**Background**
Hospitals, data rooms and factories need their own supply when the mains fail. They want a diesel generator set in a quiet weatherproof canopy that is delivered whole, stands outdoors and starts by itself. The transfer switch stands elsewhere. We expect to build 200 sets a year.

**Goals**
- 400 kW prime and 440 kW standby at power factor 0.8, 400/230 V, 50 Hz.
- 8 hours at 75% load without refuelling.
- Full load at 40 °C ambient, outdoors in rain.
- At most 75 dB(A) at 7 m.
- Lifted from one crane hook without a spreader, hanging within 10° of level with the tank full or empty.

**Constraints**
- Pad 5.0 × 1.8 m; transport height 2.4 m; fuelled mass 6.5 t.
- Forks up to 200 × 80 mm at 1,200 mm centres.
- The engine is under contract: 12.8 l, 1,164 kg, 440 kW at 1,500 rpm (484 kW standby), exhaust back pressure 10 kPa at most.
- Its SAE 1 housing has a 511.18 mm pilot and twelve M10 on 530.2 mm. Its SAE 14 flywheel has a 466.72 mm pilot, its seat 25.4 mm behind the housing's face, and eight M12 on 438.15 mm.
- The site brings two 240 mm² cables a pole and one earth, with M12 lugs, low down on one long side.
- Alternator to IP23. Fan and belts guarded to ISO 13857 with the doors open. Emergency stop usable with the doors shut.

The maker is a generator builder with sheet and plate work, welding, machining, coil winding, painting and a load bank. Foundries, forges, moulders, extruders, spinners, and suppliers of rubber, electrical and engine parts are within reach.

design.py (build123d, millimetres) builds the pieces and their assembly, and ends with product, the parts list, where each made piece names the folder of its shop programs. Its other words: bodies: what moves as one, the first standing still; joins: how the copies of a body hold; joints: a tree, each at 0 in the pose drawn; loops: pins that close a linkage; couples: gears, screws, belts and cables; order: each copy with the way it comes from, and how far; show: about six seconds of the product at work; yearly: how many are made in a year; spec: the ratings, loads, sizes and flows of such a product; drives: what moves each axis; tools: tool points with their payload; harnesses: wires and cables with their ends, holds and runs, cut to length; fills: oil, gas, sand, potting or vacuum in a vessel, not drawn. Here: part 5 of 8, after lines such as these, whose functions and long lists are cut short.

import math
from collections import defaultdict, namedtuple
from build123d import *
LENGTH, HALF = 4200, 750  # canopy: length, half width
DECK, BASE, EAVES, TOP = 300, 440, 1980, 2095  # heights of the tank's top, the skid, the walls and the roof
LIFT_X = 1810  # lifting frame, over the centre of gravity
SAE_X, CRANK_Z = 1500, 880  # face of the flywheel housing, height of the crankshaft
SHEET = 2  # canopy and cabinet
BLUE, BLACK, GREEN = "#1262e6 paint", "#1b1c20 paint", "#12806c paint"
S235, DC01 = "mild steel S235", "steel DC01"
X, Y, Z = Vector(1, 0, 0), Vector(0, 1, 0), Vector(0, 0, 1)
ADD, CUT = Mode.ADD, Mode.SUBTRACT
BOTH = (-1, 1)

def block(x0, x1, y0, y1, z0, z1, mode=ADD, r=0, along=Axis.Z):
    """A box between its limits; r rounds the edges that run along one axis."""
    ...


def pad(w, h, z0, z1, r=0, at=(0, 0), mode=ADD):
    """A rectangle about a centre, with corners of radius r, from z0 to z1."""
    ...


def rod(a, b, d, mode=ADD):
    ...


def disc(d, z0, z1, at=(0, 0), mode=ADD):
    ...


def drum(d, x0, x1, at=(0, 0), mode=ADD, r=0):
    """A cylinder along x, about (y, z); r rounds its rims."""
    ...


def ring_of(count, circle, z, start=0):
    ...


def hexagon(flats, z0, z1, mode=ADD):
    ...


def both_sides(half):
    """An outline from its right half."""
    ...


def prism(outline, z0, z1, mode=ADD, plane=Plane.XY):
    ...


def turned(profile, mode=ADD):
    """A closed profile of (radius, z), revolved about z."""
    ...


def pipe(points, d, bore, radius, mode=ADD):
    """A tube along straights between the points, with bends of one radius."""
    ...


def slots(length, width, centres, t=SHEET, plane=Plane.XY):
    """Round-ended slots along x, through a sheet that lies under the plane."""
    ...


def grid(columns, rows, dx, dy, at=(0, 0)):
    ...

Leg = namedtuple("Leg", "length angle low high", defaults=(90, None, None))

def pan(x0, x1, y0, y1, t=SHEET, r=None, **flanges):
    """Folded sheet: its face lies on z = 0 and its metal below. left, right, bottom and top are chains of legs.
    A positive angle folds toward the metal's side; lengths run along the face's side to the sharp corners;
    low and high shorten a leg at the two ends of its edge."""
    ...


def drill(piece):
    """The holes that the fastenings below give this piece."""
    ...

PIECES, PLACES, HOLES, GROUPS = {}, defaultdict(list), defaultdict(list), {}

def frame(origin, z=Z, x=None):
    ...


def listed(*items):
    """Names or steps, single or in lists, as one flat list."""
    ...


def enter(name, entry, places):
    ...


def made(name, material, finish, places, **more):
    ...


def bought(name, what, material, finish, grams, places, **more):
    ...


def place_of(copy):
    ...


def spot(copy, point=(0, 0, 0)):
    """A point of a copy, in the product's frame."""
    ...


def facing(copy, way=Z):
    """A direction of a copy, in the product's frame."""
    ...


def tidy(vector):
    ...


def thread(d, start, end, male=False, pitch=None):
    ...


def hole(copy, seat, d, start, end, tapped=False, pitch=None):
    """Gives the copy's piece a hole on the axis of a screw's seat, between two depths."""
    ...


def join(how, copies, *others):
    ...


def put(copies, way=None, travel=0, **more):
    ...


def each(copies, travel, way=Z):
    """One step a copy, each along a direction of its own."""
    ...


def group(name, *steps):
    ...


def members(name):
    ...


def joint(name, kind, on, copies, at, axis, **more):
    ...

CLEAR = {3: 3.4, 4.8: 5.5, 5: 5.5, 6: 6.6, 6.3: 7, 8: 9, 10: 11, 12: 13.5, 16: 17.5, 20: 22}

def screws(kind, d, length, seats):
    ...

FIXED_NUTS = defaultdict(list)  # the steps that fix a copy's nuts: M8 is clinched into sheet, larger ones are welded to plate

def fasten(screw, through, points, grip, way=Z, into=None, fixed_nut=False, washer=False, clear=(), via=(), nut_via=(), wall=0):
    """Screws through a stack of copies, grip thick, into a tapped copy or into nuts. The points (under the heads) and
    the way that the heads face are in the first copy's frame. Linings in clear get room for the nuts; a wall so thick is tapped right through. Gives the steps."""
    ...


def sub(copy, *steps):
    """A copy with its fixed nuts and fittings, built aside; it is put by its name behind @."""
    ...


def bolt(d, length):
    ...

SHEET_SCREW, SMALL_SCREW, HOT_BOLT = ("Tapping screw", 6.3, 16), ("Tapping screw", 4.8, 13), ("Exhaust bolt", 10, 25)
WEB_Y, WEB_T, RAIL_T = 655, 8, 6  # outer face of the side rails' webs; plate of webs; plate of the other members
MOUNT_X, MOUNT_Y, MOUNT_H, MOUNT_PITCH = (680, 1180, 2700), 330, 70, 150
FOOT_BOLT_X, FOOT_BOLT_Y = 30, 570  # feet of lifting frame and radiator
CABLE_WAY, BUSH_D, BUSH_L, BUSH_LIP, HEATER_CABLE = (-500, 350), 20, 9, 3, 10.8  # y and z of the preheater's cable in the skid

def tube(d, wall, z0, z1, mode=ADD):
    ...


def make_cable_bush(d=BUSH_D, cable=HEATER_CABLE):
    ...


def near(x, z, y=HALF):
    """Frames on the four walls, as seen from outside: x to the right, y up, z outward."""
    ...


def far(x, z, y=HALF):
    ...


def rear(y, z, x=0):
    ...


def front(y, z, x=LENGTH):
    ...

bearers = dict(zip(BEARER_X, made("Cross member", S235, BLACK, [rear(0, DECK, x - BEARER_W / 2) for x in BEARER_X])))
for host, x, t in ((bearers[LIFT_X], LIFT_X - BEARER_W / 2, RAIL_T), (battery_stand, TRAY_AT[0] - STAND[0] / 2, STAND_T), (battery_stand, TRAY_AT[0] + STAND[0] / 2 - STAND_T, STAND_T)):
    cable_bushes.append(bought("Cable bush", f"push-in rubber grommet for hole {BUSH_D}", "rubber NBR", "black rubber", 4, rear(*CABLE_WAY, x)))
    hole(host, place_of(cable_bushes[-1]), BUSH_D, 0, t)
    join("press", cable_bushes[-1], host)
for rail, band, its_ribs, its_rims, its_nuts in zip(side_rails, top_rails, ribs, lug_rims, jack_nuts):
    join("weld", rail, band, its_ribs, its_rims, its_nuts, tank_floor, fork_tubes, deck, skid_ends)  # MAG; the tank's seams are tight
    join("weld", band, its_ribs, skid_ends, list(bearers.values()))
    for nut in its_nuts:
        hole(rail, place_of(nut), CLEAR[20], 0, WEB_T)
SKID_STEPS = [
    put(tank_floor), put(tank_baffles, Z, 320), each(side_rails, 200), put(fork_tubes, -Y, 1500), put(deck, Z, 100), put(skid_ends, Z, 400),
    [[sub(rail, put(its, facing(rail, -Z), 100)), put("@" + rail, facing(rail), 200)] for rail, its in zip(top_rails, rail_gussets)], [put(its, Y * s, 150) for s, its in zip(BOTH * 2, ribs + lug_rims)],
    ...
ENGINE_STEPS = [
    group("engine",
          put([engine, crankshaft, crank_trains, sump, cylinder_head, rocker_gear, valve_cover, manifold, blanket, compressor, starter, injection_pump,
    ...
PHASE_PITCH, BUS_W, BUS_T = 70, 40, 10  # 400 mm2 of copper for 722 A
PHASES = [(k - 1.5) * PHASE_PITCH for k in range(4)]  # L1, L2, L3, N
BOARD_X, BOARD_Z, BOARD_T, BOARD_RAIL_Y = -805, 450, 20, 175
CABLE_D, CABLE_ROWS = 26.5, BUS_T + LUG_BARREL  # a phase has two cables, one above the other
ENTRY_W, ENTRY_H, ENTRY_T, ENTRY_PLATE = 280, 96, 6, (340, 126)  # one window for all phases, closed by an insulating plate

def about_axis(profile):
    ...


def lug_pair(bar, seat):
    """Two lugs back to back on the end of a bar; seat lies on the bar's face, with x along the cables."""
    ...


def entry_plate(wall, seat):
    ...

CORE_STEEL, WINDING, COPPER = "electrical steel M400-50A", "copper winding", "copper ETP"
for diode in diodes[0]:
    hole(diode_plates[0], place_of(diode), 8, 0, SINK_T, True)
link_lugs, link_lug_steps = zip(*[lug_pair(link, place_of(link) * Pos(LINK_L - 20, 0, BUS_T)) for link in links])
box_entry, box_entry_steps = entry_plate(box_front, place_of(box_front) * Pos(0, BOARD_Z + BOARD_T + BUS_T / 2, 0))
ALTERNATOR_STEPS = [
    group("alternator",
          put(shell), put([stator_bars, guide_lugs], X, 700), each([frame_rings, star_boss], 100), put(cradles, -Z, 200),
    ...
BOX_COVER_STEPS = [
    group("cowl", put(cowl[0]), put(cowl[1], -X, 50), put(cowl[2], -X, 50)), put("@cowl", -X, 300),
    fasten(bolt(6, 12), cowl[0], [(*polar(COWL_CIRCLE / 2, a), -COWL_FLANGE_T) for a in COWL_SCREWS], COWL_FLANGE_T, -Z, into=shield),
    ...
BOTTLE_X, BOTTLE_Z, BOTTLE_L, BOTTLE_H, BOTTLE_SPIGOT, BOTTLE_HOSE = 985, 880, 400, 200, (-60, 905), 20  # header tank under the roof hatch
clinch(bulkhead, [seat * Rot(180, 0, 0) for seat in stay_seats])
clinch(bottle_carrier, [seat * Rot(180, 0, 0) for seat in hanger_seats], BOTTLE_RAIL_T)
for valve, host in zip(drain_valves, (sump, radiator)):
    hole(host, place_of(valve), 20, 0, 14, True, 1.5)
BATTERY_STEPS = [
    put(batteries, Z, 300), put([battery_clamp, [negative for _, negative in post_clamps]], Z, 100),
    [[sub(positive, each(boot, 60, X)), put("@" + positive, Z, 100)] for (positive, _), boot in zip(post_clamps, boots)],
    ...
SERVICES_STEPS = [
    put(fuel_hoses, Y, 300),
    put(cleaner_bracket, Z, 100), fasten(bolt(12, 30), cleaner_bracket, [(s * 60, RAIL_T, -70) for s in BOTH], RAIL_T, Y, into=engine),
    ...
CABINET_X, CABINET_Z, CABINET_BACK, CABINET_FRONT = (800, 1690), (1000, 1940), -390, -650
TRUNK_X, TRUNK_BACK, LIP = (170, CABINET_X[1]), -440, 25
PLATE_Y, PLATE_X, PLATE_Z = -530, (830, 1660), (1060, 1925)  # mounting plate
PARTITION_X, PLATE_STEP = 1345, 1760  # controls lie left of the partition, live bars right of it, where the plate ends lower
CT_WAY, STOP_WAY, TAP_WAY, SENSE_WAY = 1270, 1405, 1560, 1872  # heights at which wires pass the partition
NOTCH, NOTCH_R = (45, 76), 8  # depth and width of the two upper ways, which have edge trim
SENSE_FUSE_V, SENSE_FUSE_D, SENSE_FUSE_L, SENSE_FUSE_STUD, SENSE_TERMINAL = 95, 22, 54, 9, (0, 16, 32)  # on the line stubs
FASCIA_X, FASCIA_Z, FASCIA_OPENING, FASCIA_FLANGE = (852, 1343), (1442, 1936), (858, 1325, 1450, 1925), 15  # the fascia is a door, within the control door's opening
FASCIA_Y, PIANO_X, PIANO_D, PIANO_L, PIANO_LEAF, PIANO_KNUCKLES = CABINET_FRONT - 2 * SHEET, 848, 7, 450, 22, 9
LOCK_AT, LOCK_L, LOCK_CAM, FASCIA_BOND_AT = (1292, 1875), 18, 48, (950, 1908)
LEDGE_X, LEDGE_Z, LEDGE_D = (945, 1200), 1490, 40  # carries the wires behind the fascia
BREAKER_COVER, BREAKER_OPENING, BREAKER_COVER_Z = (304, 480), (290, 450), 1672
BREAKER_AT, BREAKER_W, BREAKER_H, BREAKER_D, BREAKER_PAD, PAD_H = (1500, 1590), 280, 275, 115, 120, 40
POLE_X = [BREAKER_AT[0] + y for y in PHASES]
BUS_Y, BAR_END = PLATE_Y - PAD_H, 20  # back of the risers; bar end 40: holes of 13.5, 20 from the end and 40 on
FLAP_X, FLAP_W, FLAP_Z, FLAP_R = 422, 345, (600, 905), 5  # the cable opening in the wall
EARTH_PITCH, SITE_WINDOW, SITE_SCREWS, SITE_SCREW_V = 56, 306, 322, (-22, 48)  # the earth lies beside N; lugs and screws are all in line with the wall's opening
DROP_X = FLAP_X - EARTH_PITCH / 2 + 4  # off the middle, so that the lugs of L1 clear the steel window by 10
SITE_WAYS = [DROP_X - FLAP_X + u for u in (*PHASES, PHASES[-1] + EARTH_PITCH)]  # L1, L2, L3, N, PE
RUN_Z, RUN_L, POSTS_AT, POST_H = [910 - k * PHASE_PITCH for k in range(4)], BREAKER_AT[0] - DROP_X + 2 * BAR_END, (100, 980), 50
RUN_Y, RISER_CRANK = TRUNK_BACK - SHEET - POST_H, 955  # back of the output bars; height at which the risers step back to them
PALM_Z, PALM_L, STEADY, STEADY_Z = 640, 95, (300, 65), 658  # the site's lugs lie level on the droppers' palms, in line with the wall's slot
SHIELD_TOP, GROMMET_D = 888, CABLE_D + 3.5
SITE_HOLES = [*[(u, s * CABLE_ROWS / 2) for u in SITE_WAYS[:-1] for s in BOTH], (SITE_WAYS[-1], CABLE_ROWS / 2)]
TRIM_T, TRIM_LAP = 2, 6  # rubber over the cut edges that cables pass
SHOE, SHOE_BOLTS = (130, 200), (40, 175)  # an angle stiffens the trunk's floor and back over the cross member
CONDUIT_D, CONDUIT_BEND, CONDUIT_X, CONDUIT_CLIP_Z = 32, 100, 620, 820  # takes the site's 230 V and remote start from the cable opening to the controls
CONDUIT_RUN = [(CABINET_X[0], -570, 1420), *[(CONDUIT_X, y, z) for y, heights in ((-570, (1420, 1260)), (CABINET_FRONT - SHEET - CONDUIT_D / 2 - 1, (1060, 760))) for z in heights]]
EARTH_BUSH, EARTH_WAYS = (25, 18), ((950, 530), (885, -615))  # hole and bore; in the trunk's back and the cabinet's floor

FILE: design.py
EARTH_TAB, EARTH_TAB_T, EARTH_TAB_R, RING_TERMINAL_T = (120, 20), 6, 4, 3  # for the doors' bonds
EARTH_BLOCK, EARTH_BLOCK_AT = (25, 100, 15), (-615, 1270)  # welded to the cabinet's side
STUB_TOP, STUB_REACH = 1850, 80
STUB_H, RISER_TOP = STUB_TOP - BREAKER_AT[1] - BREAKER_PAD, BREAKER_AT[1] - BREAKER_PAD + BAR_END
CT_Z = (1340, 1240, 1340)
RISER_WINDOW, RISER_STEP = (284, 50), RUN_Y - BUS_Y + BUS_T
BRIDGE_X, BRIDGE_W, BRIDGE_H, CLEAT_T, CLEAT_HALF, CLEAT_H = 1265, 80, 40, 20, 155, 28  # the cleat of the power cables, and its arm
BRIDGE_POST_W, BRIDGE_POST_Z = 96, (1060, 1935)  # a channel on the cabinet's back takes the arm's moment
EARTH_BAR_FOOT, EARTH_BAR_RISE, EARTH_BAR_WING = 70, 60, 110
EARTH_PALM_RISE, EARTH_PALM = PALM_Z - BUS_T / 2 - BASE - SHEET, MOUNT_X[0] - EARTH_BAR_FOOT - FLAP_X - SITE_WAYS[-1] + BAR_END
CONTROLLER_AT, CONTROLLER_W, CONTROLLER_H = (1165, 1716), 280, 210
KEY_AT, BUZZER_AT = (1060, 1563), (1270, 1563)
DIN_AT, DIN_L, RELAY_BOARD_AT, RELAY_BOARD, FUSE_AT = (1039, 1770), 350, (1165, 1505), (160, 100), (-66, -17.25)
GLAND_BORE = {20: 10.8, 16: 6.9}  # the cable that each thread takes
ENGINE_GLAND, STOP_GLAND, HEATER_GLAND = (-450, 1035), (-545, STOP_WAY), (1580, -416)  # two in the side toward the engine, one in the floor
CABINET_W, CABINET_H, CABINET_D = CABINET_X[1] - CABINET_X[0], CABINET_Z[1] - CABINET_Z[0], CABINET_BACK - CABINET_FRONT
TRUNK_L, TRUNK_H, TRUNK_D = TRUNK_X[1] - TRUNK_X[0], CABINET_Z[0] - BASE, TRUNK_BACK - CABINET_FRONT


def make_trunk():
    wall, u, depth = [Leg(TRUNK_D), Leg(LIP)], TRUNK_X[1] - BREAKER_AT[0], BUS_Y + (RISER_STEP - BUS_T) / 2 - TRUNK_BACK
    with BuildPart() as p:
        pan(0, TRUNK_L, 0, TRUNK_H, bottom=wall, top=wall)
        with Locations(frame((u, TRUNK_H, depth), Y, X)):
            pad(RISER_WINDOW[0], RISER_WINDOW[1] + RISER_STEP, 0, -SHEET, 8, mode=CUT)
        drill("Trunk")
    return p.part


def make_trunk_end():
    with BuildPart() as p:
        pad(TRUNK_D - 2 * SHEET, TRUNK_H - 2 * SHEET, 0, -SHEET, 3)
    return p.part


def make_trunk_shoe():
    wide, leg = SHOE
    with BuildPart() as p:
        pan(-wide / 2, wide / 2, 0, leg, RAIL_T, bottom=[Leg(leg)])
        drill("Trunk shoe")
    return p.part


def make_trunk_cover():
    """It lies wholly behind the stop panel, and opens on the risers' joints."""
    with BuildPart() as p:
        block(0.5, CABINET_W, 2, TRUNK_H - 1, 0, SHEET, r=3)
        drill("Trunk cover")
    return p.part


def make_dropper_cover():
    with BuildPart() as p:
        block(0, TRUNK_L - CABINET_W - 0.5, 2, TRUNK_H - 1, 0, SHEET, r=3)
        block(*[FLAP_X - TRUNK_X[0] + s * SITE_WINDOW / 2 for s in BOTH], PALM_Z - ENTRY_H / 2 - BASE, SHIELD_TOP - 15 - BASE, 0, SHEET, CUT, 10)
        drill("Dropper cover")
    return p.part


def make_site_entry_plate():
    """It comes out by the wall's opening, and rides back on the cables while their lugs are bolted."""
    with BuildPart() as p:
        pad(*ENTRY_PLATE, 0, ENTRY_T, 8)
        with Locations(*SITE_HOLES):
            disc(GROMMET_D, 0, ENTRY_T, mode=CUT)
        drill("Site entry plate")
    return p.part


def make_edge_trim(width, height, sheet, r):
    """A channel of rubber round three sides of a notch in a sheet, from the middle of the notch's root."""
    half, beyond = width / 2, height + 30
    with BuildPart() as p:
        for z in (0, -sheet - TRIM_T):
            block(-half - TRIM_LAP, half + TRIM_LAP, -TRIM_LAP, beyond, z, z + TRIM_T, r=r + TRIM_LAP)
        block(-half, half, 0, beyond, 0, -sheet, r=r)
        block(TRIM_T - half, half - TRIM_T, TRIM_T, beyond, TRIM_T, -sheet - TRIM_T, CUT, r - TRIM_T)
        block(-width, width, height, beyond, TRIM_T, -sheet - TRIM_T, CUT)
    return p.part


TERMINAL_SHIELD_H = SHIELD_TOP - PALM_Z - ENTRY_PLATE[1] / 2 - 0.5


def make_terminal_shield():
    with BuildPart() as p:
        pad(ENTRY_PLATE[0], TERMINAL_SHIELD_H, 0, ENTRY_T, 8)
        drill("Terminal shield")
    return p.part


def make_blind_grommet():
    """Its membrane stays shut until a cable is pushed through."""
    with BuildPart() as p:
        add(make_cable_bush(GROMMET_D, CABLE_D - 1))
        disc(CABLE_D, 0, BUSH_LIP)
    return p.part


def make_site_conduit():
    """Its corrugations are left off."""
    with BuildPart() as p:
        pipe(CONDUIT_RUN, CONDUIT_D, CONDUIT_D - 6, CONDUIT_BEND)
        with Locations(frame(CONDUIT_RUN[0], -X)):  # gland M32 x 1.5
            disc(CONDUIT_D, -10, 0)
            hexagon(CONDUIT_D + 8, 0, 8)
            disc(CONDUIT_D + 6, 8, 36)
            disc(CONDUIT_D - 6, -10, 36, mode=CUT)
    return p.part


def make_conduit_clip():
    r = CONDUIT_D / 2 + 1
    with BuildPart() as p:
        rod((0, -8, r), (0, 8, r), 2 * r)
        block(0, r + 19, -8, 8, 0, SHEET)
        rod((0, -8, r), (0, 8, r), CONDUIT_D, CUT)
        drill("Conduit clip")
    return p.part


def make_earth_block():
    with BuildPart() as p:
        pad(*EARTH_BLOCK[:2], 0, EARTH_BLOCK[2])
        drill("Earth block")
    return p.part


def make_cabinet():
    wall = [Leg(CABINET_D), Leg(LIP)]
    with BuildPart() as p:
        pan(0, CABINET_W, 0, CABINET_H, left=wall, right=wall)
        pad(ENTRY_W, ENTRY_H, 0, -SHEET, 10, (CABINET_X[1] - BREAKER_AT[0], STUB_TOP - BUS_T / 2 - CABINET_Z[0]), CUT)
        drill("Cabinet")
    return p.part


def make_cabinet_top():
    with BuildPart() as p:
        pad(CABINET_W - 2 * SHEET, CABINET_D - 2 * SHEET, 0, SHEET, 3)
        drill("Cabinet top")
    return p.part


def make_cabinet_floor():
    with BuildPart() as p:
        add(make_cabinet_top())
        pad(*RISER_WINDOW, 0, SHEET, 8, (BREAKER_AT[0] - sum(CABINET_X) / 2, BUS_Y - BUS_T / 2 - CABINET_FRONT - CABINET_D / 2), CUT)
        drill("Cabinet floor")
    return p.part


def make_mounting_plate():
    wide, high = PLATE_X[1] - PLATE_X[0], PLATE_Z[1] - PLATE_Z[0]
    leg = lambda short: [Leg(CABINET_BACK - SHEET - PLATE_Y, high=short), Leg(30, high=short)]
    with BuildPart() as p:
        pan(0, wide, 0, high, left=leg(0), right=leg(PLATE_Z[1] - PLATE_STEP))
        block(PARTITION_X + 5 - PLATE_X[0], wide, PLATE_STEP - PLATE_Z[0], high, 0, -SHEET, CUT)
        drill("Mounting plate")
    return p.part


def make_cabinet_front():
    with BuildPart() as p:
        block(*CABINET_X, CABINET_Z[0] + 1, CABINET_Z[1], 0, SHEET, r=3)
        block(*FASCIA_OPENING, 0, SHEET, CUT, 8)
        pad(*BREAKER_OPENING, 0, SHEET, 4, (BREAKER_AT[0], BREAKER_COVER_Z), CUT)
        drill("Cabinet front")
    return p.part


def make_cabinet_partition():
    """x runs back from the cabinet's front; the tied wires pass its notches with room."""
    deep = PLATE_Y - CABINET_FRONT
    with BuildPart() as p:
        pan(0, deep - 2, PLATE_Z[0], PLATE_Z[1], left=[Leg(18, high=PLATE_Z[1] - LOCK_AT[1] + 20)])
        for z, reach, wide in ((CT_WAY, 18, 26), (STOP_WAY, 16, 26), (TAP_WAY, *NOTCH), (SENSE_WAY, *NOTCH)):
            pad(2 * reach, wide, 0, -SHEET, NOTCH_R, (deep, z), CUT)
    return p.part


def make_breaker_cover():
    with BuildPart() as p:
        pad(*BREAKER_COVER, 0, SHEET, 3)
        pad(92, 122, 0, SHEET, 2, (0, BREAKER_AT[1] - BREAKER_COVER_Z), CUT)
        drill("Breaker cover")
    return p.part


def make_fascia():
    rim = [Leg(FASCIA_FLANGE, -90)]
    with BuildPart() as p:
        pan(*FASCIA_X, *FASCIA_Z, bottom=rim, top=rim)
        pad(CONTROLLER_W - 39, CONTROLLER_H - 19, 0, -SHEET, 2, CONTROLLER_AT, CUT)
        with Locations(KEY_AT, BUZZER_AT, LOCK_AT):  # 22 mm holes
            disc(22.4, 0, -SHEET, mode=CUT)
        drill("Fascia")
    return p.part


def make_fascia_ledge():
    with BuildPart() as p:
        pan(*LEDGE_X, 0, LEDGE_D, bottom=[Leg(20)])
        drill("Fascia ledge")
    return p.part


def make_piano_leaf(side):
    """About the pin, which runs along y and sits in the fixed leaf (side -1); the door's leaf lies a sheet higher."""
    r, half, pitch = PIANO_D / 2, PIANO_L / 2, PIANO_L / PIANO_KNUCKLES
    seat = SHEET * (side > 0) - r
    with BuildPart() as p:
        block(0, side * PIANO_LEAF, -half, half, seat, seat + 1.5)
        rod((0, -half, 0), (0, half, 0), PIANO_D - 0.2)
        with Locations(*grid(1, PIANO_KNUCKLES // 2 + (side > 0), 0, 2 * pitch)):
            pad(PIANO_D + 0.4, pitch + 0.2, -r, r, mode=CUT)
        rod((0, -half, 0), (0, half, 0), *((4.1, CUT) if side > 0 else (4,)))
    return p.part


def make_fascia_lock():
    with BuildPart() as p:
        panel_device(4, LOCK_L)
        disc(12.1, -LOCK_L, 0, mode=CUT)
        disc(18.1, -6, 4, mode=CUT)
    return p.part


def make_fascia_lock_spindle():
    """A square key turns it."""
    with BuildPart() as p:
        pad(8, 8, -LOCK_L - 3.1, 3)
        disc(12, -LOCK_L - 0.1, -5.9)
        disc(18, -5.9, -4)
    return p.part


def make_fascia_lock_cam():
    root, grip = -LOCK_L - 0.1, -2 * SHEET
    with BuildPart() as p:
        prism([(-10, root), (18, root), (23, grip), (LOCK_CAM, grip), (LOCK_CAM, grip - 3), (25, grip - 3), (20, root - 3), (-10, root - 3)], -10, 10, plane=Plane.XZ)
        pad(8, 8, root - 3, root, mode=CUT)
        for s in BOTH:  # ramps
            prism([(s * 4, grip), (s * 10, grip), (s * 10, grip - 1.5)], 22, LOCK_CAM, CUT, Plane.YZ)
    return p.part


def make_busbar_insulator():
    with BuildPart() as p:
        turned([(0, 0), (18, 0), (18, 14), (25, 18), (25, POST_H - 18), (18, POST_H - 14), (18, POST_H), (0, POST_H)])
        drill("Busbar insulator")
    return p.part


def make_output_bar():
    with BuildPart() as p:
        block(0, RUN_L, -BUS_W / 2, BUS_W / 2, 0, BUS_T)
        drill("Output bar")
    return p.part


def make_riser(k):
    with BuildPart() as p:
        pan(-BUS_W / 2, BUS_W / 2, -BAR_END, RISER_CRANK - RUN_Z[k], BUS_T, top=[Leg(RISER_STEP, -90), Leg(RISER_TOP - RISER_CRANK)])
        drill(RISERS[k])
    return p.part


def make_dropper(k):
    with BuildPart() as p:
        pan(-BUS_W / 2, BUS_W / 2, PALM_Z + BUS_T / 2 - RUN_Z[k], BAR_END, BUS_T, bottom=[Leg(PALM_L, -90)])
        drill(DROPPERS[k])
    return p.part


def make_dropper_steady():
    """The droppers pass its slots, so that the site's cables can't turn or bend them."""
    with BuildPart() as p:
        block(-STEADY[0] / 2, STEADY[0] / 2, -STEADY[1], 0, -BOARD_T, 0)
        slots(BUS_W + BUS_T, BUS_T + 0.4, [(u, BUS_T / 2 - POST_H) for u in PHASES], BOARD_T)
        drill("Dropper steady")
        add([Solid.make_cone(h.d / 2, 0, 0.3 * h.d, Plane(h.at, z_dir=h.along).offset(h.depth)) for h in HOLES["Dropper steady"]], mode=CUT)  # the drill's point
    return p.part


def make_earth_bar():
    """It shares the trunk's bolts to the skid; its palm takes the site's earth, level with the droppers', and its wing the bonds of alternator and cabinet."""
    palm, wing = [Leg(EARTH_PALM_RISE), Leg(EARTH_PALM, -90)], [Leg(EARTH_BAR_RISE), Leg(EARTH_BAR_WING, -90)]
    with BuildPart() as p:
        pan(-EARTH_BAR_FOOT, EARTH_BAR_FOOT, -BUS_W / 2, BUS_W / 2, BUS_T, left=palm, right=wing)
        drill("Earth bar")
    return p.part


def make_cable_bridge():
    with BuildPart() as p:
        pan(-BRIDGE_W / 2, BRIDGE_W / 2, BRIDGE_H, CLEAT_HALF - CABINET_BACK, 4, left=[Leg(BRIDGE_H)], right=[Leg(BRIDGE_H)])
        drill("Cable bridge")
    return p.part


def make_bridge_post():
    with BuildPart() as p:
        pan(-BRIDGE_POST_W / 2, BRIDGE_POST_W / 2, *BRIDGE_POST_Z, 4, left=[Leg(BRIDGE_H)], right=[Leg(BRIDGE_H)])
    return p.part


def cleat_bar(name, high, rows):
    with BuildPart() as p:
        block(-CLEAT_HALF, CLEAT_HALF, 0, high, -CLEAT_T / 2, CLEAT_T / 2)
        with Locations(*[(u, v) for u in PHASES for v in rows]):
            disc(CABLE_D, -CLEAT_T / 2, CLEAT_T / 2, mode=CUT)
        drill(name)
    return p.part


def make_cleat_jaw():
    return cleat_bar("Cleat jaw", CLEAT_H, [0])


def make_cleat_middle():
    return cleat_bar("Cleat middle", CABLE_ROWS, [0, CABLE_ROWS])


def make_sensing_fuse():
    """Its stud screws into the bar, so that no unfused wire leaves it."""
    r, (_, reach, z) = SENSE_FUSE_D / 2, SENSE_TERMINAL
    with BuildPart() as p:
        turned(about_axis([(3, -SENSE_FUSE_STUD), (3, 6), (r, 6), (r, SENSE_FUSE_L - 12), (r - 2, SENSE_FUSE_L - 12), (r - 2, SENSE_FUSE_L, 2)]))
        hexagon(17, 0, 6)
        block(-6, 6, 0, reach, z - 6, z + 6, r=2, along=Axis.Y)
    return p.part


def make_line_stub():
    with BuildPart() as p:
        pan(-BUS_W / 2, BUS_W / 2, -BAR_END, STUB_H, BUS_T, top=[Leg(STUB_REACH)])
        drill("Line stub")
    return p.part


TOGGLE_PIVOT = BREAKER_D - 30


def make_breaker_case():
    with BuildPart() as p:
        pad(BREAKER_W, BREAKER_H, 0, BREAKER_D, 4)
        pad(90, 120, BREAKER_D, BREAKER_D + 10, 3)
        with Locations(*grid(4, 2, PHASE_PITCH, 2 * BREAKER_PAD)):  # terminals
            pad(52, 44, PAD_H, BREAKER_D, mode=CUT)
        with Locations(*grid(2, 2, 2 * PHASE_PITCH, 160)):
            disc(16, 30, BREAKER_D, mode=CUT)
        prism([(-13, -14), (13, -14), (13, 0), (25, 40), (-25, 40), (-13, 0)], -15.2, 15.2, CUT, Plane((0, 0, TOGGLE_PIVOT), Y, X))
        drum(8, -20, 20, (0, TOGGLE_PIVOT))
        drill("Breaker case")
    return p.part


def make_breaker_toggle():
    with BuildPart() as p:
        block(-15, 15, -8, 8, 0, 72, r=3, along=Axis.X)
        drum(22, -15, 15)
        drum(8.2, -15, 15, mode=CUT)
    return p.part


def make_current_transformer():
    with BuildPart() as p:
        pad(76, 40, 0, 88, 4)
        pad(76, 76, 0, 3, 4)
        block(-BUS_W / 2 - 0.5, BUS_W / 2 + 0.5, -20, 20, PAD_H - 0.5, PAD_H + BUS_T + 0.5, CUT)  # CT window for a bar 40x10
        drill("Current transformer")
    return p.part


def keypad(mode=ADD):
    """A mat behind the bezel, with thirteen keys."""
    pad(CONTROLLER_W - 44, CONTROLLER_H - 24, 8, 9, mode=mode)
    with Locations(*grid(5, 2, 52, 42, (0, -55)), *grid(1, 3, 0, 32, (104, 45))):
        pad(24, 22, 9, 13.5, 7, mode=mode)


def make_controller():
    with BuildPart() as p:
        pad(CONTROLLER_W, CONTROLLER_H, 0, 12, 12)
        pad(CONTROLLER_W - 40, CONTROLLER_H - 20, -42, 0, 4)
        pad(130, 70, 11, 12, 3, (-15, 45), CUT)
        keypad(CUT)
        drill("Controller")
    return p.part


def make_controller_display():
    with BuildPart() as p:
        pad(130, 70, 11, 12, 3, (-15, 45))
    return p.part


def make_controller_keypad():
    with BuildPart() as p:
        keypad()
    return p.part


def panel_device(collar, depth):
    """22 mm device: collar, threaded neck and contacts."""
    turned([(0, -depth), (10.5, -depth), (10.5, -14), (11, -14), (11, 0), (15, 0), (15, collar - 1), (14, collar), (0, collar)])


def make_key_switch():
    with BuildPart() as p:
        panel_device(12, 48)
        block(-1, 1, -11, 11, 12, 36, r=5, along=Axis.X)
    return p.part


def make_buzzer():
    with BuildPart() as p:
        panel_device(12, 48)
        with Locations((0, 0), *ring_of(6, 14, 0)):  # sound holes
            disc(3, 6, 12, mode=CUT)
    return p.part


def make_panel_nut():
    with BuildPart() as p:
        hexagon(27, 0, 6)
        disc(22, 0, 6, mode=CUT)
    return p.part


def make_din_rail():
    half = [(12.5, 1), (12.5, 7.5), (17.5, 7.5), (17.5, 6.5), (13.5, 6.5), (13.5, 0)]
    with BuildPart() as p:  # DIN rail 35 x 7.5
        prism(both_sides(half), -DIN_L / 2, DIN_L / 2, plane=Plane.YZ)
        drill("Din rail")
    return p.part


def rail_device(width, height, depth, nose, shoulder, ways, pitch):
    with BuildPart() as p:  # DIN foot: its floor lies on z = 0
        pad(width, height, -5.5, shoulder)
        pad(width, nose, shoulder, depth)
        pad(width, 32, -5.5, 0, mode=CUT)
        pad(width, 35.2, -1.2, 0, mode=CUT)
        with Locations(*grid(ways, 2, pitch, height)):  # wire entries
            pad(0.7 * min(pitch, 12), 2 * ENTRY_DEPTH, shoulder / 2 - 4, shoulder / 2 + 4, mode=CUT)
        with Locations(*grid(ways, 2, pitch, height - 20)):  # wells of the terminals' screws
            disc(4.5, shoulder - 6, depth, mode=CUT)
        if pitch == POLE_MODULE:  # a breaker's toggle
            pad(width - 5, 9, depth, depth + 9, 2, (0, 6))
    return p.part


POLE_MODULE, ENTRY_DEPTH = 17.8, 5
RAIL_GEAR = {  # what it is, grams, sizes
    "Rail end stop": ("snap-on end stop for 35 mm rail", 8, (9, 46, 34, 30, 24, 1, 5)),
    "Battery charger": ("rail battery charger 230 V to 24 V 5 A 120 W, class II", 600, (70, 125, 95, 90, 85, 2, 7.5)),
    "Charger breaker": ("circuit breaker 1-pole C6 230 V", 100, (POLE_MODULE, 85, 68, 45, 44, 1, POLE_MODULE)),
    "Sensing breaker": ("circuit breaker 3-pole C2 400 V", 300, (3 * POLE_MODULE, 85, 68, 45, 44, 3, POLE_MODULE)),
    "Heater breaker": ("circuit breaker 1-pole C10 230 V", 100, (POLE_MODULE, 85, 68, 45, 44, 1, POLE_MODULE)),
    "Heater terminals": ("screw terminal strip for 35 mm rail, 4-way, 4 mm2 32 A, the last way earthed to the rail", 45, (24.8, 48, 42, 33, 32, 4, 6.2)),
    "Terminal strip": ("screw terminal strip for 35 mm rail, 12-way, 4 mm2 32 A", 110, (74.4, 48, 42, 33, 32, 12, 6.2)),
    "Shorting terminals": ("current transformer terminal strip for 35 mm rail, 6-way, 6 mm2 41 A, with shorting slides, every second way earthed to the rail", 120, (49.2, 48, 42, 33, 32, 6, 8.2)),
}
RAIL_ROW = ["Rail end stop", "Charger breaker", "Sensing breaker", "Battery charger", "Heater breaker", "Rail end stop", "Heater terminals", "Terminal strip", "Shorting terminals", "Rail end stop"]


def make_rail_gear(name):
    return rail_device(*RAIL_GEAR[name][2])


def make_relay_board():
    with BuildPart() as p:
        pad(*RELAY_BOARD, 0, 1.6)
        disc(2.7, 0, 1.6, FUSE_AT, CUT)  # peg of the fuse holder
        drill("Relay board")
    return p.part


def make_board_standoff():
    with BuildPart() as p:
        tube(4.2, 0.6, 0, 8)
    return p.part


def make_cable_gland(size):
    with BuildPart() as p:  # gland M16 or M20 x 1.5
        turned([(0, -10), (size / 2, -10), (size / 2, 0), (size / 2 + 1, 0), (size / 2 + 1, 20), (size / 2 - 2, 25), (0, 25)])
        hexagon(size + 4, 0, 5)
        hexagon(size + 4, 9, 18)
        disc(GLAND_BORE[size], -10, 25, mode=CUT)
    return p.part


def make_gland_nut(size):
    with BuildPart() as p:
        hexagon(size + 6, 0, 5)
        disc(size, 0, 5, mode=CUT)
    return p.part


def panel_nut(seat, thick):
    return bought("Panel nut", "fixing ring M22 x 1.5", "PA6", "grey plastic", 4, seat * Pos(0, 0, -thick) * Rot(180, 0, 0), threads=[thread(22, (0, 0, 0), (0, 0, 6), pitch=1.5)])


def gland_nut(size, host, seat):
    hole(host, seat, size + 0.4, 0, SHEET)
    return bought(f"Gland nut M{size}", f"lock nut M{size} x 1.5", "PA6", "grey plastic", size / 10, seat * Pos(0, 0, -SHEET - 5), threads=[thread(size, (0, 0, 0), (0, 0, 5), pitch=1.5)])


def earth_point(on, seat, out=-Z, name="Earth tab", finish=BLUE):
    """A welded tab, masked from the coat, with a short screw for a door's bond. Gives the wire's end and the steps."""
    tab, face = made(name, S235, finish, seat, folder="earth_tab"), seat * Pos(0, 0, EARTH_TAB_T)
    screw = screws(*bolt(6, 8), face * Pos(0, 0, RING_TERMINAL_T))
    hole(tab, face, 6, 0, EARTH_TAB_T, True)
    join("weld", tab, on)
    return {"on": screw, "by": "ring M6", "at": tidy(face.position), "out": tidy(out), "row": tidy(facing(tab))}, each([tab, screw], 30)


NECK = [thread(22, (0, 0, 0), (0, 0, -14), True, 1.5)]
POLES = {"L1": "brown", "L2": "black", "L3": "grey", "N": "blue"}
RISERS, DROPPERS = [[f"{bar} {pole}" for pole in POLES] for bar in ("Riser", "Dropper")]
ZINC_SHEET = "galvanised steel DX51D"
trunk = made("Trunk", DC01, BLACK, far(TRUNK_X[1], BASE, TRUNK_BACK))
trunk_ends = made("Trunk end", DC01, BLACK, [wall(CABINET_FRONT + TRUNK_D / 2, BASE + TRUNK_H / 2, x) for wall, x in zip((rear, front), TRUNK_X)])
trunk_shoe = made("Trunk shoe", S235, BLACK, frame((MOUNT_X[1], TRUNK_BACK - SHEET, BASE + SHEET), -Z, X))
dropper_cover, trunk_cover = [made(name, DC01, BLACK, near(x, BASE, -CABINET_FRONT)) for name, x in (("Dropper cover", TRUNK_X[0]), ("Trunk cover", CABINET_X[0]))]
cabinet = made("Cabinet", DC01, BLACK, far(CABINET_X[1], CABINET_Z[0], CABINET_BACK))
cabinet_floor = made("Cabinet floor", DC01, BLACK, Pos(sum(CABINET_X) / 2, CABINET_FRONT + CABINET_D / 2, CABINET_Z[0]))
cabinet_top = made("Cabinet top", DC01, BLACK, place_of(cabinet_floor) * Pos(0, 0, CABINET_H - SHEET))
mounting_plate = made("Mounting plate", ZINC_SHEET, "zinc steel", near(PLATE_X[0], PLATE_Z[0], -PLATE_Y))
cabinet_front = made("Cabinet front", DC01, BLACK, near(0, 0, -CABINET_FRONT))
partition = made("Cabinet partition", DC01, BLACK, front(CABINET_FRONT, 0, PARTITION_X + SHEET))
notch_trims = bought("Notch trim", "self-adhesive rubber edge trim for 2 mm, 155 long", "rubber EPDM", "black rubber", 7, [frame((PARTITION_X + SHEET, PLATE_Y - NOTCH[0], z), X, -Z) for z in (TAP_WAY, SENSE_WAY)])
breaker_cover = made("Breaker cover", DC01, BLACK, near(BREAKER_AT[0], BREAKER_COVER_Z, SHEET - CABINET_FRONT))
fascia = made("Fascia", DC01, BLACK, near(0, 0, -FASCIA_Y))
ledge = made("Fascia ledge", DC01, BLACK, Pos(0, FASCIA_Y + SHEET, LEDGE_Z))
piano = [bought(f"Piano hinge {part} leaf", f"weld-on piano hinge {2 * PIANO_LEAF} x {PIANO_L}, pin 4", S235, BLACK, 170, near(PIANO_X, sum(FASCIA_Z) / 2, SHEET + PIANO_D / 2 - CABINET_FRONT)) for part in ("fixed", "door")]
LOCK_UNIT, LOCK_SEAT = "quarter-turn cabinet cam lock 22 mm, for a square key", near(*LOCK_AT, -FASCIA_Y)
fascia_lock = [bought("Fascia lock", LOCK_UNIT, "zinc", BLACK, 35, LOCK_SEAT, threads=NECK), *[bought(f"Fascia lock {part}", LOCK_UNIT, "steel", "zinc steel", 25, LOCK_SEAT) for part in ("spindle", "cam")]]
fascia_earth, fascia_earth_steps = earth_point(fascia, far(*FASCIA_BOND_AT, FASCIA_Y + SHEET), -X, "Fascia earth tab", BLACK)
output_bars = made("Output bar", COPPER, "tin", [near(x + BAR_END - RUN_L, z, -RUN_Y) for x, z in zip(POLE_X, RUN_Z)])
droppers = [made(name, COPPER, "tin", place_of(bar) * Pos(BAR_END, 0, 0)) for name, bar in zip(DROPPERS, output_bars)]
steady = made("Dropper steady", "GPO-3 laminate", "#8c2a20 plastic", Pos(DROP_X, TRUNK_BACK - SHEET, STEADY_Z + BOARD_T))
site_entry = made("Site entry plate", "GPO-3 laminate", "#8c2a20 plastic", near(FLAP_X, PALM_Z, SHEET - CABINET_FRONT))
terminal_shield = made("Terminal shield", "GPO-3 laminate", "#8c2a20 plastic", near(FLAP_X, SHIELD_TOP - TERMINAL_SHIELD_H / 2, SHEET - CABINET_FRONT))
site_grommets = bought("Blind grommet", f"blind membrane grommet for hole {GROMMET_D:g}, IP54", "rubber EPDM", "black rubber", 6, [place_of(site_entry) * Pos(*at, ENTRY_T) for at in SITE_HOLES])
CONDUIT_SEAT = frame(CONDUIT_RUN[0], -X)
conduit = bought("Site conduit", "flexible conduit 32 with fitting M32 x 1.5", "PA6", "black plastic", 140, Pos(), threads=[thread(CONDUIT_D, CONDUIT_RUN[0], Vector(CONDUIT_RUN[0]) + X * 10, True, 1.5)])
conduit_clip = bought("Conduit clip", "P-clip for conduit 32", "steel", "zinc steel", 20, near(CONDUIT_X, CONDUIT_CLIP_Z, SHEET - CABINET_FRONT))
conduit_nut = gland_nut(CONDUIT_D, cabinet, CONDUIT_SEAT)
earth_block = made("Earth block", S235, BLACK, front(*EARTH_BLOCK_AT, CABINET_X[0] + SHEET))
earth_bushes = bought("Earth bush", f"push-in rubber grommet for hole {EARTH_BUSH[0]}", "rubber NBR", "black rubber", 5, [far(*EARTH_WAYS[0], TRUNK_BACK), Pos(*EARTH_WAYS[1], CABINET_Z[0] + SHEET)])
for bush, host in zip(earth_bushes, (trunk, cabinet_floor)):
    hole(host, place_of(bush), EARTH_BUSH[0], 0, SHEET)
    join("press", bush, host)
hole(trunk, place_of(earth_bushes[1]), EARTH_BUSH[0] + 5, SHEET, 2 * SHEET)
bus_posts = [bought("Busbar insulator", "busbar insulator 50 high M10", "BMC with brass inserts", "red plastic", 155, [place_of(bar) * Pos(u, 0, -POST_H) for bar in output_bars]) for u in POSTS_AT]
risers = [made(name, COPPER, "tin", near(x, z, -RUN_Y)) for name, x, z in zip(RISERS, POLE_X, RUN_Z)]
stubs = made("Line stub", COPPER, "tin", [near(x, BREAKER_AT[1] + BREAKER_PAD, BUS_T - BUS_Y) for x in POLE_X])
sensing_fuses = bought("Sensing fuse", "busbar fuse holder with stud M6 and cartridge 10 x 38, 6 A gG 500 V 120 kA", "PA6 with copper", "black plastic", 40,
                       [place_of(stub) * Pos(0, SENSE_FUSE_V, 0) for stub in stubs[:3]], threads=[thread(6, (0, 0, 0), (0, 0, -SENSE_FUSE_STUD), True)])
hole(stubs[0], place_of(sensing_fuses[0]), 6, 0, BUS_T, True)
stub_lugs, stub_lug_steps = zip(*[lug_pair(stub, frame((x, BUS_Y - BUS_T + STUB_REACH - BAR_END, STUB_TOP), Z, Y)) for stub, x in zip(stubs, POLE_X)])
cabinet_entry, cabinet_entry_steps = entry_plate(cabinet, far(BREAKER_AT[0], STUB_TOP - BUS_T / 2, CABINET_BACK))
earth_bar = made("Earth bar", COPPER, "tin", frame((MOUNT_X[0], -FOOT_BOLT_Y, BASE + SHEET), -Z, X))
for u in (BAR_END, BAR_END + 40):  # bar end 40, for the site's cable lugs
    for dropper in droppers:
        hole(dropper, Pos(spot(dropper).X, RUN_Y - PALM_L + u, PALM_Z + BUS_T / 2), CLEAR[12], 0, BUS_T)
hole(earth_bar, Pos(FLAP_X + SITE_WAYS[-1], RUN_Y - PALM_L + BAR_END, PALM_Z + BUS_T / 2), CLEAR[12], 0, BUS_T)
cleat_middle = made("Cleat middle", "GPO-3 laminate", "#8c2a20 plastic", front(0, STUB_TOP - (BUS_T + CABLE_ROWS) / 2, BRIDGE_X))
cleat_jaws = made("Cleat jaw", "GPO-3 laminate", "#8c2a20 plastic", [place_of(cleat_middle) * its for its in (Pos(0, CABLE_ROWS, 0), Rot(0, 0, 180))])
bridge = made("Cable bridge", S235, BLACK, Pos(BRIDGE_X, CABINET_BACK, spot(cleat_middle).Z - CLEAT_H))
bridge_post = made("Bridge post", S235, BLACK, far(BRIDGE_X, 0, CABINET_BACK + BRIDGE_H))
BREAKER_UNIT = "moulded-case breaker 4-pole 800 A 50 kA with 24 V shunt trip"
breaker = bought("Breaker case", BREAKER_UNIT, "BMC", "dark grey plastic", 12500, near(*BREAKER_AT, -PLATE_Y))
toggle = bought("Breaker toggle", BREAKER_UNIT, "BMC", "black plastic", 60, place_of(breaker) * Pos(0, 0, TOGGLE_PIVOT) * Rot(22, 0, 0))
transformers = bought("Current transformer", "current transformer 800/5, window 41 x 11", "PC V0 with iron and copper", "black plastic", 420, [near(x, z, -PLATE_Y) for x, z in zip(POLE_X, CT_Z)])
CONTROLLER_UNIT = "generator set controller with mains-failure start, 24 V 5 W"
controller = bought("Controller", CONTROLLER_UNIT, "PC-ABS V0", "#3a3e42 plastic", 780, near(*CONTROLLER_AT, -FASCIA_Y))
controller_face = [bought("Controller display", CONTROLLER_UNIT, "glass", "#44564f plastic", 25, place_of(controller)),
                   bought("Controller keypad", CONTROLLER_UNIT, "PC", "light grey plastic", 85, place_of(controller))]
key_switch = bought("Key switch", "key switch 22 mm, 24 V 10 A", "zinc", "chrome", 70, near(*KEY_AT, -FASCIA_Y), threads=NECK)
buzzer = bought("Buzzer", "panel buzzer 22 mm, 24 V 0.5 W", "PA6", "black plastic", 25, near(*BUZZER_AT, -FASCIA_Y), threads=NECK)
fascia_nuts = [panel_nut(place_of(c), SHEET) for c in (key_switch, buzzer, fascia_lock[0])]
din_rail = bought("Din rail", f"DIN rail 35 x 7.5, {DIN_L} long", "steel", "zinc steel", 125, near(*DIN_AT, -PLATE_Y))
rail_widths = [RAIL_GEAR[name][2][0] for name in RAIL_ROW]
rail_gear = [bought(name, RAIL_GEAR[name][0], "PA6-GF30 V0", "light grey plastic", RAIL_GEAR[name][1], place_of(din_rail) * Pos(sum(rail_widths[:k]) + (rail_widths[k] - sum(rail_widths)) / 2, 0, 7.5)) for k, name in enumerate(RAIL_ROW)]
relay_board = made("Relay board", "FR4", "green", near(*RELAY_BOARD_AT, 8 - SHEET - PLATE_Y))
BOARD_HOLES = grid(3, 2, RELAY_BOARD[0] / 2 - 5, RELAY_BOARD[1] - 10)
standoffs = enter("Board standoff", {"bought": "STANDOFF M3x8"}, [place_of(relay_board) * Pos(*at, -8) for at in BOARD_HOLES])
board_screws = screws("Pan screw", 3, 6, [place_of(relay_board) * Pos(*at, 1.6) for at in BOARD_HOLES])
for standoff, screw in zip(standoffs, board_screws):
    hole(mounting_plate, place_of(standoff), 4.2, -SHEET, 0)
    hole(relay_board, place_of(screw), 3.2, 0, 1.6)
glands, gland_nuts = [], []
for size, host, seat in ((20, cabinet, front(*ENGINE_GLAND, CABINET_X[1])), (16, cabinet, front(*STOP_GLAND, CABINET_X[1])), (20, cabinet_floor, frame((*HEATER_GLAND, CABINET_Z[0]), -Z, X))):
    glands.append(bought(f"Cable gland M{size}", f"cable gland M{size} x 1.5", "PA6", "grey plastic", size // 2, seat, threads=[thread(size, (0, 0, 0), (0, 0, -10), True, 1.5)]))
    gland_nuts.append(gland_nut(size, host, seat))
join("press", standoffs, mounting_plate)
join("weld", trunk, trunk_ends, trunk_shoe)
join("weld", cabinet, cabinet_floor, cabinet_top, bridge_post, earth_block)
join("weld", bridge, bridge_post)
join("weld", cabinet_front, partition, piano[0])
join("weld", fascia, ledge, piano[1])
join("press", site_grommets, site_entry)
join("glue", notch_trims, partition)
join("clamp", conduit, conduit_clip)
join("snap", rail_gear, din_rail)

CABINET_STEPS = [
    group("trunk", put(trunk), FIXED_NUTS[trunk], each(trunk_ends, 50), put(trunk_shoe, path=[tidy(Z * 40), tidy(Y * -250)]), each(earth_bushes[0], 20), put(bus_posts, -Y, 220),
          [fasten(bolt(10, 16), trunk, [(TRUNK_X[1] - spot(post).X, spot(post).Z - BASE, 0)], SHEET, into=post) for post in listed(bus_posts)],
          sub(steady, put(droppers, -Z, 300)), put("@" + steady, -Y, 220),
          fasten(SHEET_SCREW, trunk, [(TRUNK_X[1] - DROP_X + s * PHASE_PITCH, STEADY_Z + BOARD_T / 2 - BASE, 0) for s in BOTH], SHEET, into=steady)),
    put("@trunk", -Y, 500),
    put(earth_bar, path=[tidy(Z * 40), tidy(Y * -200)]),
    fasten(bolt(12, 40), [earth_bar, trunk, bearers[MOUNT_X[0]]], [(s * FOOT_BOLT_X, 0, -BUS_T) for s in BOTH], BUS_T + SHEET + RAIL_T, -Z, fixed_nut=True, via=[Z * 40]),
    fasten(bolt(12, 30), [trunk_shoe, trunk, bearers[MOUNT_X[1]]], [(0, v, -RAIL_T) for v in SHOE_BOLTS], SHEET + 2 * RAIL_T, -Z, fixed_nut=True, via=[Z * 40]),

    group("cabinet", put(cabinet), put(cabinet_floor, -Z, 50), sub(cabinet_top), put("@" + cabinet_top, Z, 50), put(bridge_post, Y, 50), put(bridge, Y, 50), put(earth_block, path=[tidy(X * 40), tidy(Y * -60)]),
          each([glands, earth_bushes[1]], 20), each(gland_nuts, 15, -Z),
          group("switchgear", put(mounting_plate), FIXED_NUTS[mounting_plate], put(standoffs, Y, 20), put([breaker, toggle], -Y, 100), put([transformers, din_rail, relay_board], -Y, 100), put(board_screws, -Y, 10),
                fasten(("Tapping screw", 6.3, 45), breaker, [(*at, 30) for at in grid(2, 2, 2 * PHASE_PITCH, 160)], 30, into=mounting_plate),
                [fasten(SMALL_SCREW, ct, [(s * 30, s * 30, 3) for s in BOTH], 3, into=mounting_plate) for ct in transformers],
                fasten(SMALL_SCREW, din_rail, [(s * (DIN_L / 2 - 20), 0, 1) for s in (-1, 0, 1)], 1, into=mounting_plate),
                [put(gear, -X, DIN_L) for gear in reversed(rail_gear)],
                put(stubs, Z, 100), [fasten(bolt(12, 30), stub, [(0, 0, 0)], BUS_T, into=breaker, washer=True) for stub in stubs], stub_lug_steps, put(sensing_fuses, -Y, 15)),
          put("@switchgear", -Y, 400),
          fasten(SHEET_SCREW, cabinet, [(*at, 0) for at in grid(2, 3, PLATE_X[1] - PLATE_X[0] - 34, 300, (CABINET_X[1] - sum(PLATE_X) / 2, (PLATE_Z[0] + PLATE_STEP) / 2 - CABINET_Z[0]))], SHEET, into=mounting_plate),
          put(risers, -Z, 600), [fasten(bolt(12, 30), riser, [(0, BREAKER_AT[1] - BREAKER_PAD - z, RISER_STEP)], BUS_T, into=breaker, washer=True) for riser, z in zip(risers, RUN_Z)], cabinet_entry_steps),
    put("@cabinet", Z, 1000),
    [fasten(bolt(8, 20), [cabinet_floor, trunk], [(s * (CABINET_W / 2 - 30), 30, SHEET)], 2 * SHEET, fixed_nut=True, via=[Z * 15, Y * -130, X * (-s * 40), Y * -150], nut_via=[Z * -30]) for s in BOTH],
    fasten(bolt(8, 20), [cabinet_floor, trunk], [(*at, SHEET) for at in grid(2, 1, 400, 0, (-200, -70))], 2 * SHEET, fixed_nut=True, nut_via=[Z * -30]),
    [put(its, Z, 50) for its in (cleat_jaws[1], cleat_middle, cleat_jaws[0])],
    fasten(bolt(8, 110), [cleat_jaws[0], cleat_middle, bridge], [(s * (CLEAT_HALF - 17), CLEAT_H, 0) for s in BOTH], 2 * CLEAT_H + CABLE_ROWS + 4, Y),
    put(output_bars, -Y, 200),
    [[fasten(bolt(12, 40), [bar, riser], [(RUN_L - BAR_END, 0, BUS_T)], 2 * BUS_T, washer=True, nut_via=[Z * (-PHASE_PITCH / 2)]),
      fasten(bolt(12, 40), [bar, dropper], [(BAR_END, 0, BUS_T)], 2 * BUS_T, washer=True, nut_via=[X * (-PHASE_PITCH / 2)]),
      [fasten(bolt(10, 25), bar, [(u, 0, BUS_T)], BUS_T, into=posts[k]) for u, posts in zip(POSTS_AT, bus_posts)]]
     for k, (bar, riser, dropper) in enumerate(zip(output_bars, risers, droppers))],
]
FASCIA_STEPS = [
    put([dropper_cover, trunk_cover], -Y, 150),
    [fasten(SHEET_SCREW, cover, [(*at, SHEET) for at in grid(2, 2, wide - 80, TRUNK_H - 28, (wide / 2, TRUNK_H / 2))], SHEET, into=trunk)
     for cover, wide in ((dropper_cover, TRUNK_L - CABINET_W), (trunk_cover, CABINET_W))],
    sub(site_entry, put(site_grommets, -Y, 20)), put("@" + site_entry, -Y, 150),
    fasten(SHEET_SCREW, site_entry, [(s * SITE_SCREWS / 2, v, ENTRY_T) for s in BOTH for v in SITE_SCREW_V], ENTRY_T, into=dropper_cover),
    put(terminal_shield, -Y, 150), fasten(SHEET_SCREW, terminal_shield, [(*at, ENTRY_T) for at in grid(2, 2, SITE_SCREWS, 150)], ENTRY_T, into=dropper_cover),
    sub(conduit, put(conduit_clip, -Z, 100)), put("@" + conduit, path=[tidy(X * -10.5), tidy(Y * -200)]), put(conduit_nut, path=[tidy(X * 40), tidy(Y * -120)]),
    fasten(SHEET_SCREW, conduit_clip, [(CONDUIT_D / 2 + 11, 0, SHEET)], SHEET, into=dropper_cover),
    group("fascia", put(cabinet_front), put(partition, Y, 30), put(notch_trims, Y, 60), put(fascia, -Y, 30), put(piano, -Y, 30), put(ledge, Y, 30), fascia_earth_steps,
          put([controller, controller_face], -Y, 80), put([key_switch, buzzer], -Y, 80), put(fascia_lock[:2], -Y, 40),
          put(fascia_nuts, Y, 60), put(fascia_lock[2], Y, 40),
          fasten(("Pan screw", 5, 10), fascia, [(*at, -SHEET) for at in grid(2, 2, CONTROLLER_W - 18, CONTROLLER_H - 50, CONTROLLER_AT)], SHEET, -Z, into=controller)),
    put("@fascia", -Y, 150),
    fasten(SHEET_SCREW, cabinet_front, [(*at, SHEET) for at in grid(2, 3, CABINET_W - 28, 440, (sum(CABINET_X) / 2, sum(CABINET_Z) / 2))], SHEET, into=cabinet),
    put(breaker_cover, -Y, 150), fasten(SHEET_SCREW, breaker_cover, [(*at, SHEET) for at in grid(2, 2, BREAKER_COVER[0] - 30, BREAKER_COVER[1] - 15)], SHEET, into=cabinet_front),
]
joint("fascia", "hinge", "frame", [c for c in members("@fascia") if c not in (cabinet_front, partition, *notch_trims, piano[0], *fascia_lock[1:])], spot(piano[0]), -Z,
      range=[0, 90], after={"control latch": 90, "control door": 180, "fascia lock": 90}, holds_by="hand")
joint("fascia lock", "hinge", "fascia", fascia_lock[1:], spot(fascia_lock[0]), -Y, range=[0, 90], holds_by=fascia_lock[:2])
joint("breaker", "hinge", "frame", toggle, spot(toggle), -X, range=[0, 44], holds_by=[breaker, toggle])

# ================================================================ Lifting frame and canopy
POST, POST_WALL, POST_FOOT_T, BEAM_W, BEAM_H, BEAM_WALL = 80, 4, 15, 140, 100, 5
EYE_T, EYE_W, EYE_TOP, EYE_D = 25, 120, 92, 46
CABINET_STAY, CABINET_STAY_BOLTS = (105, 250), (80, 200)  # ties the cabinet's top to the beam
CARRIER_LEDGE, CARRIER_LEDGE_T, CARRIER_LEDGE_BOLTS = (80, 280), 10, 50  # on the beam, under the header tank's carrier
TROUGH_W, TROUGH_H, CHAMFER, ROOF_BEND = 146, 55, 55, 4
TROUGH_LAP, TROUGH_DRIP, TROUGH_BOLTS = 2 * SHEET, ROOF_BEND + SHEET, (500, 38)  # the roofs' ends hang into the trough, and stop short of its floor
WALL, JAMB, BOLT_LINE, DOOR_DEPTH, DOOR_LIP, SEAL_T, GAP = 46, 50, 30, 44, 22, 6.3, 3  # depths behind the outer face; the seal is 8 thick until the door shuts on it
WALL_H, LINING, LINING_EDGE = EAVES - BASE, 40, 36
SILL_H, SILL_LIP = 14, 40
SEAM_X = (790, LIFT_X, 3052)  # operator's side: cable panel, stop panel, service door, plenum panel
FAR_DOOR, STEP_W, STEP_LIP = 1104, 416, 36  # far side: door openings, and the step panel between them
FAR_X = (LIFT_X - STEP_W / 2 - FAR_DOOR, LIFT_X - STEP_W / 2, LIFT_X + STEP_W / 2, LIFT_X + STEP_W / 2 + FAR_DOOR)
TRANSOM = 965  # height of the panels under the small doors
REAR_RETURN, FRONT_RETURN, END_DOOR = 100, 200, 560  # the corner panels turn onto the ends
REAR_W, FRONT_W = 2 * (HALF - REAR_RETURN), 2 * (HALF - FRONT_RETURN)
STRIP_W = 120  # jamb strip on the operator's post
DOOR_H, SMALL_DOOR_H = WALL_H - SILL_H - 2 * GAP, WALL_H - TRANSOM - 2 * GAP
DOOR_Z, SMALL_DOOR_Z = EAVES - GAP - DOOR_H / 2, EAVES - GAP - SMALL_DOOR_H / 2
SERVICE_W, CONTROL_W = SEAM_X[2] - SEAM_X[1] - 2 * GAP, SEAM_X[1] - SEAM_X[0] - 2 * GAP
FAR_DOOR_W, END_DOOR_W = FAR_DOOR - 2 * GAP, END_DOOR - 2 * GAP
HINGE_OUT, HINGE_T, HINGE_PIN, HINGE_H, KNUCKLE, HINGE_SPAN, SMALL_HINGE_SPAN = 12, 6, 10, 146, 70, 1166, 340
LEAF_SCREWS, STRAP_SCREWS = [(26, -50), (44, 0), (26, 50)], [(-44, -22), (-44, 22), (-120, 0)]
LATCH, LATCH_CUT, LATCH_CAM, LATCH_STUDS = (185, 145), (146, 106), 102, grid(2, 2, 166, 126)
LEVER, LEVER_CUT, LEVER_CAM, LEVER_STUDS, LEVER_PIVOT = (160, 62), (126, 36), 113, grid(2, 1, 144, 0), 45
CAM_GRIP, CAM_Z = 17, -JAMB - SHEET  # the cams reach so far behind the jamb
CAM_W, CAM_RAMP = 40, 3
SEAL_IN, SEAL_W, SEAL_WALL, SEAL_ROUND, SEAL_CORNER, SEAL_VENT = 5, 14, 1.5, 3, 4, 2  # a hollow bulb
WINDOW_AT, WINDOW, WINDOW_R, WINDOW_RIM = (-110, 0), (540, 382), 72, 28  # on the control door
BAFFLE, BAFFLE_DEPTH, BAFFLE_V, DOOR_BAND = 660, 175, -157, 200  # inlet boxes on the far doors; the unlined band at the latch
STEP_V, STEP_HOLE, STEP_DEPTH = (145, 740, 1335), (246, 180), 42
STOP_AT, STOP_CUP, STOP_DEPTH, STOP_SCREWS = (1620, 1256), 130, 30, 124
COVER_V = (275, WALL_H - 5)  # the radiator's access cover
LOUVRE_W, LOUVRE_V, LOUVRE_PITCH, LOUVRES = 1190, 75, 70, 12
GRILLE_X, GRILLE_HALF = (3560, 4140), 650  # air outlets in the roof and the far wall, together as large as the core
VENT_BOX, VENT_BOX_V, VENT_PITCH = (630, 420), 260, (200, 16)  # behind the vent panel
HATCH_X, HATCH_D, HATCH_BORE = SAE_X + BOTTLE_X, 206, 150
ROOF_X = ((0, LIFT_X - TROUGH_W / 2), (LIFT_X + TROUGH_W / 2, LENGTH))
POST_L, BEAM_L, TUBE_VENT = WALL_H - BEAM_H - POST_FOOT_T, 2 * (HALF - JAMB - EYE_T), 6
LIP_SHORT = 60  # a door's level lips stop short of the brake's punch, and an angle is spot-welded into each gap
STRIP_CLEAT_V = (140, 890)  # angles that tie the stop panel to the jamb strip
ROOF_RIB_U, ROOF_RIB_W, ROOF_FOAM_W, ROOF_FOAM_U = ((587, 1150), (1100,)), 60, 2 * HALF - 130, (55, 1625)  # ribs under the roofs, and the ends of the front roof's lining
EXHAUST_BAY = 480  # so much of the roof stays unlined over the exhaust pipe
EAVES_BOLT_X, EAVES_BOLT_RISE = ((110, 260, 410), (3210, 3650, 4100)), 30  # bolt heads along the roof's far edge
ROOF_CLEAT, ROOF_CLEAT_LEG, ROOF_CLEAT_T = 50, 42, 3  # the angles behind them tie the roof's skirt to the wall
SCREEN_DEPTH, PIN_HOLE, FOAM_CORNER = 52, 14, 8
AIR_SLOT, AIR_PITCH, GRILLE_SLOT, GRILLE_PITCH, GRILLE_LAP = (190, 30), (210, 50), (138, 42), (144, 48), 35
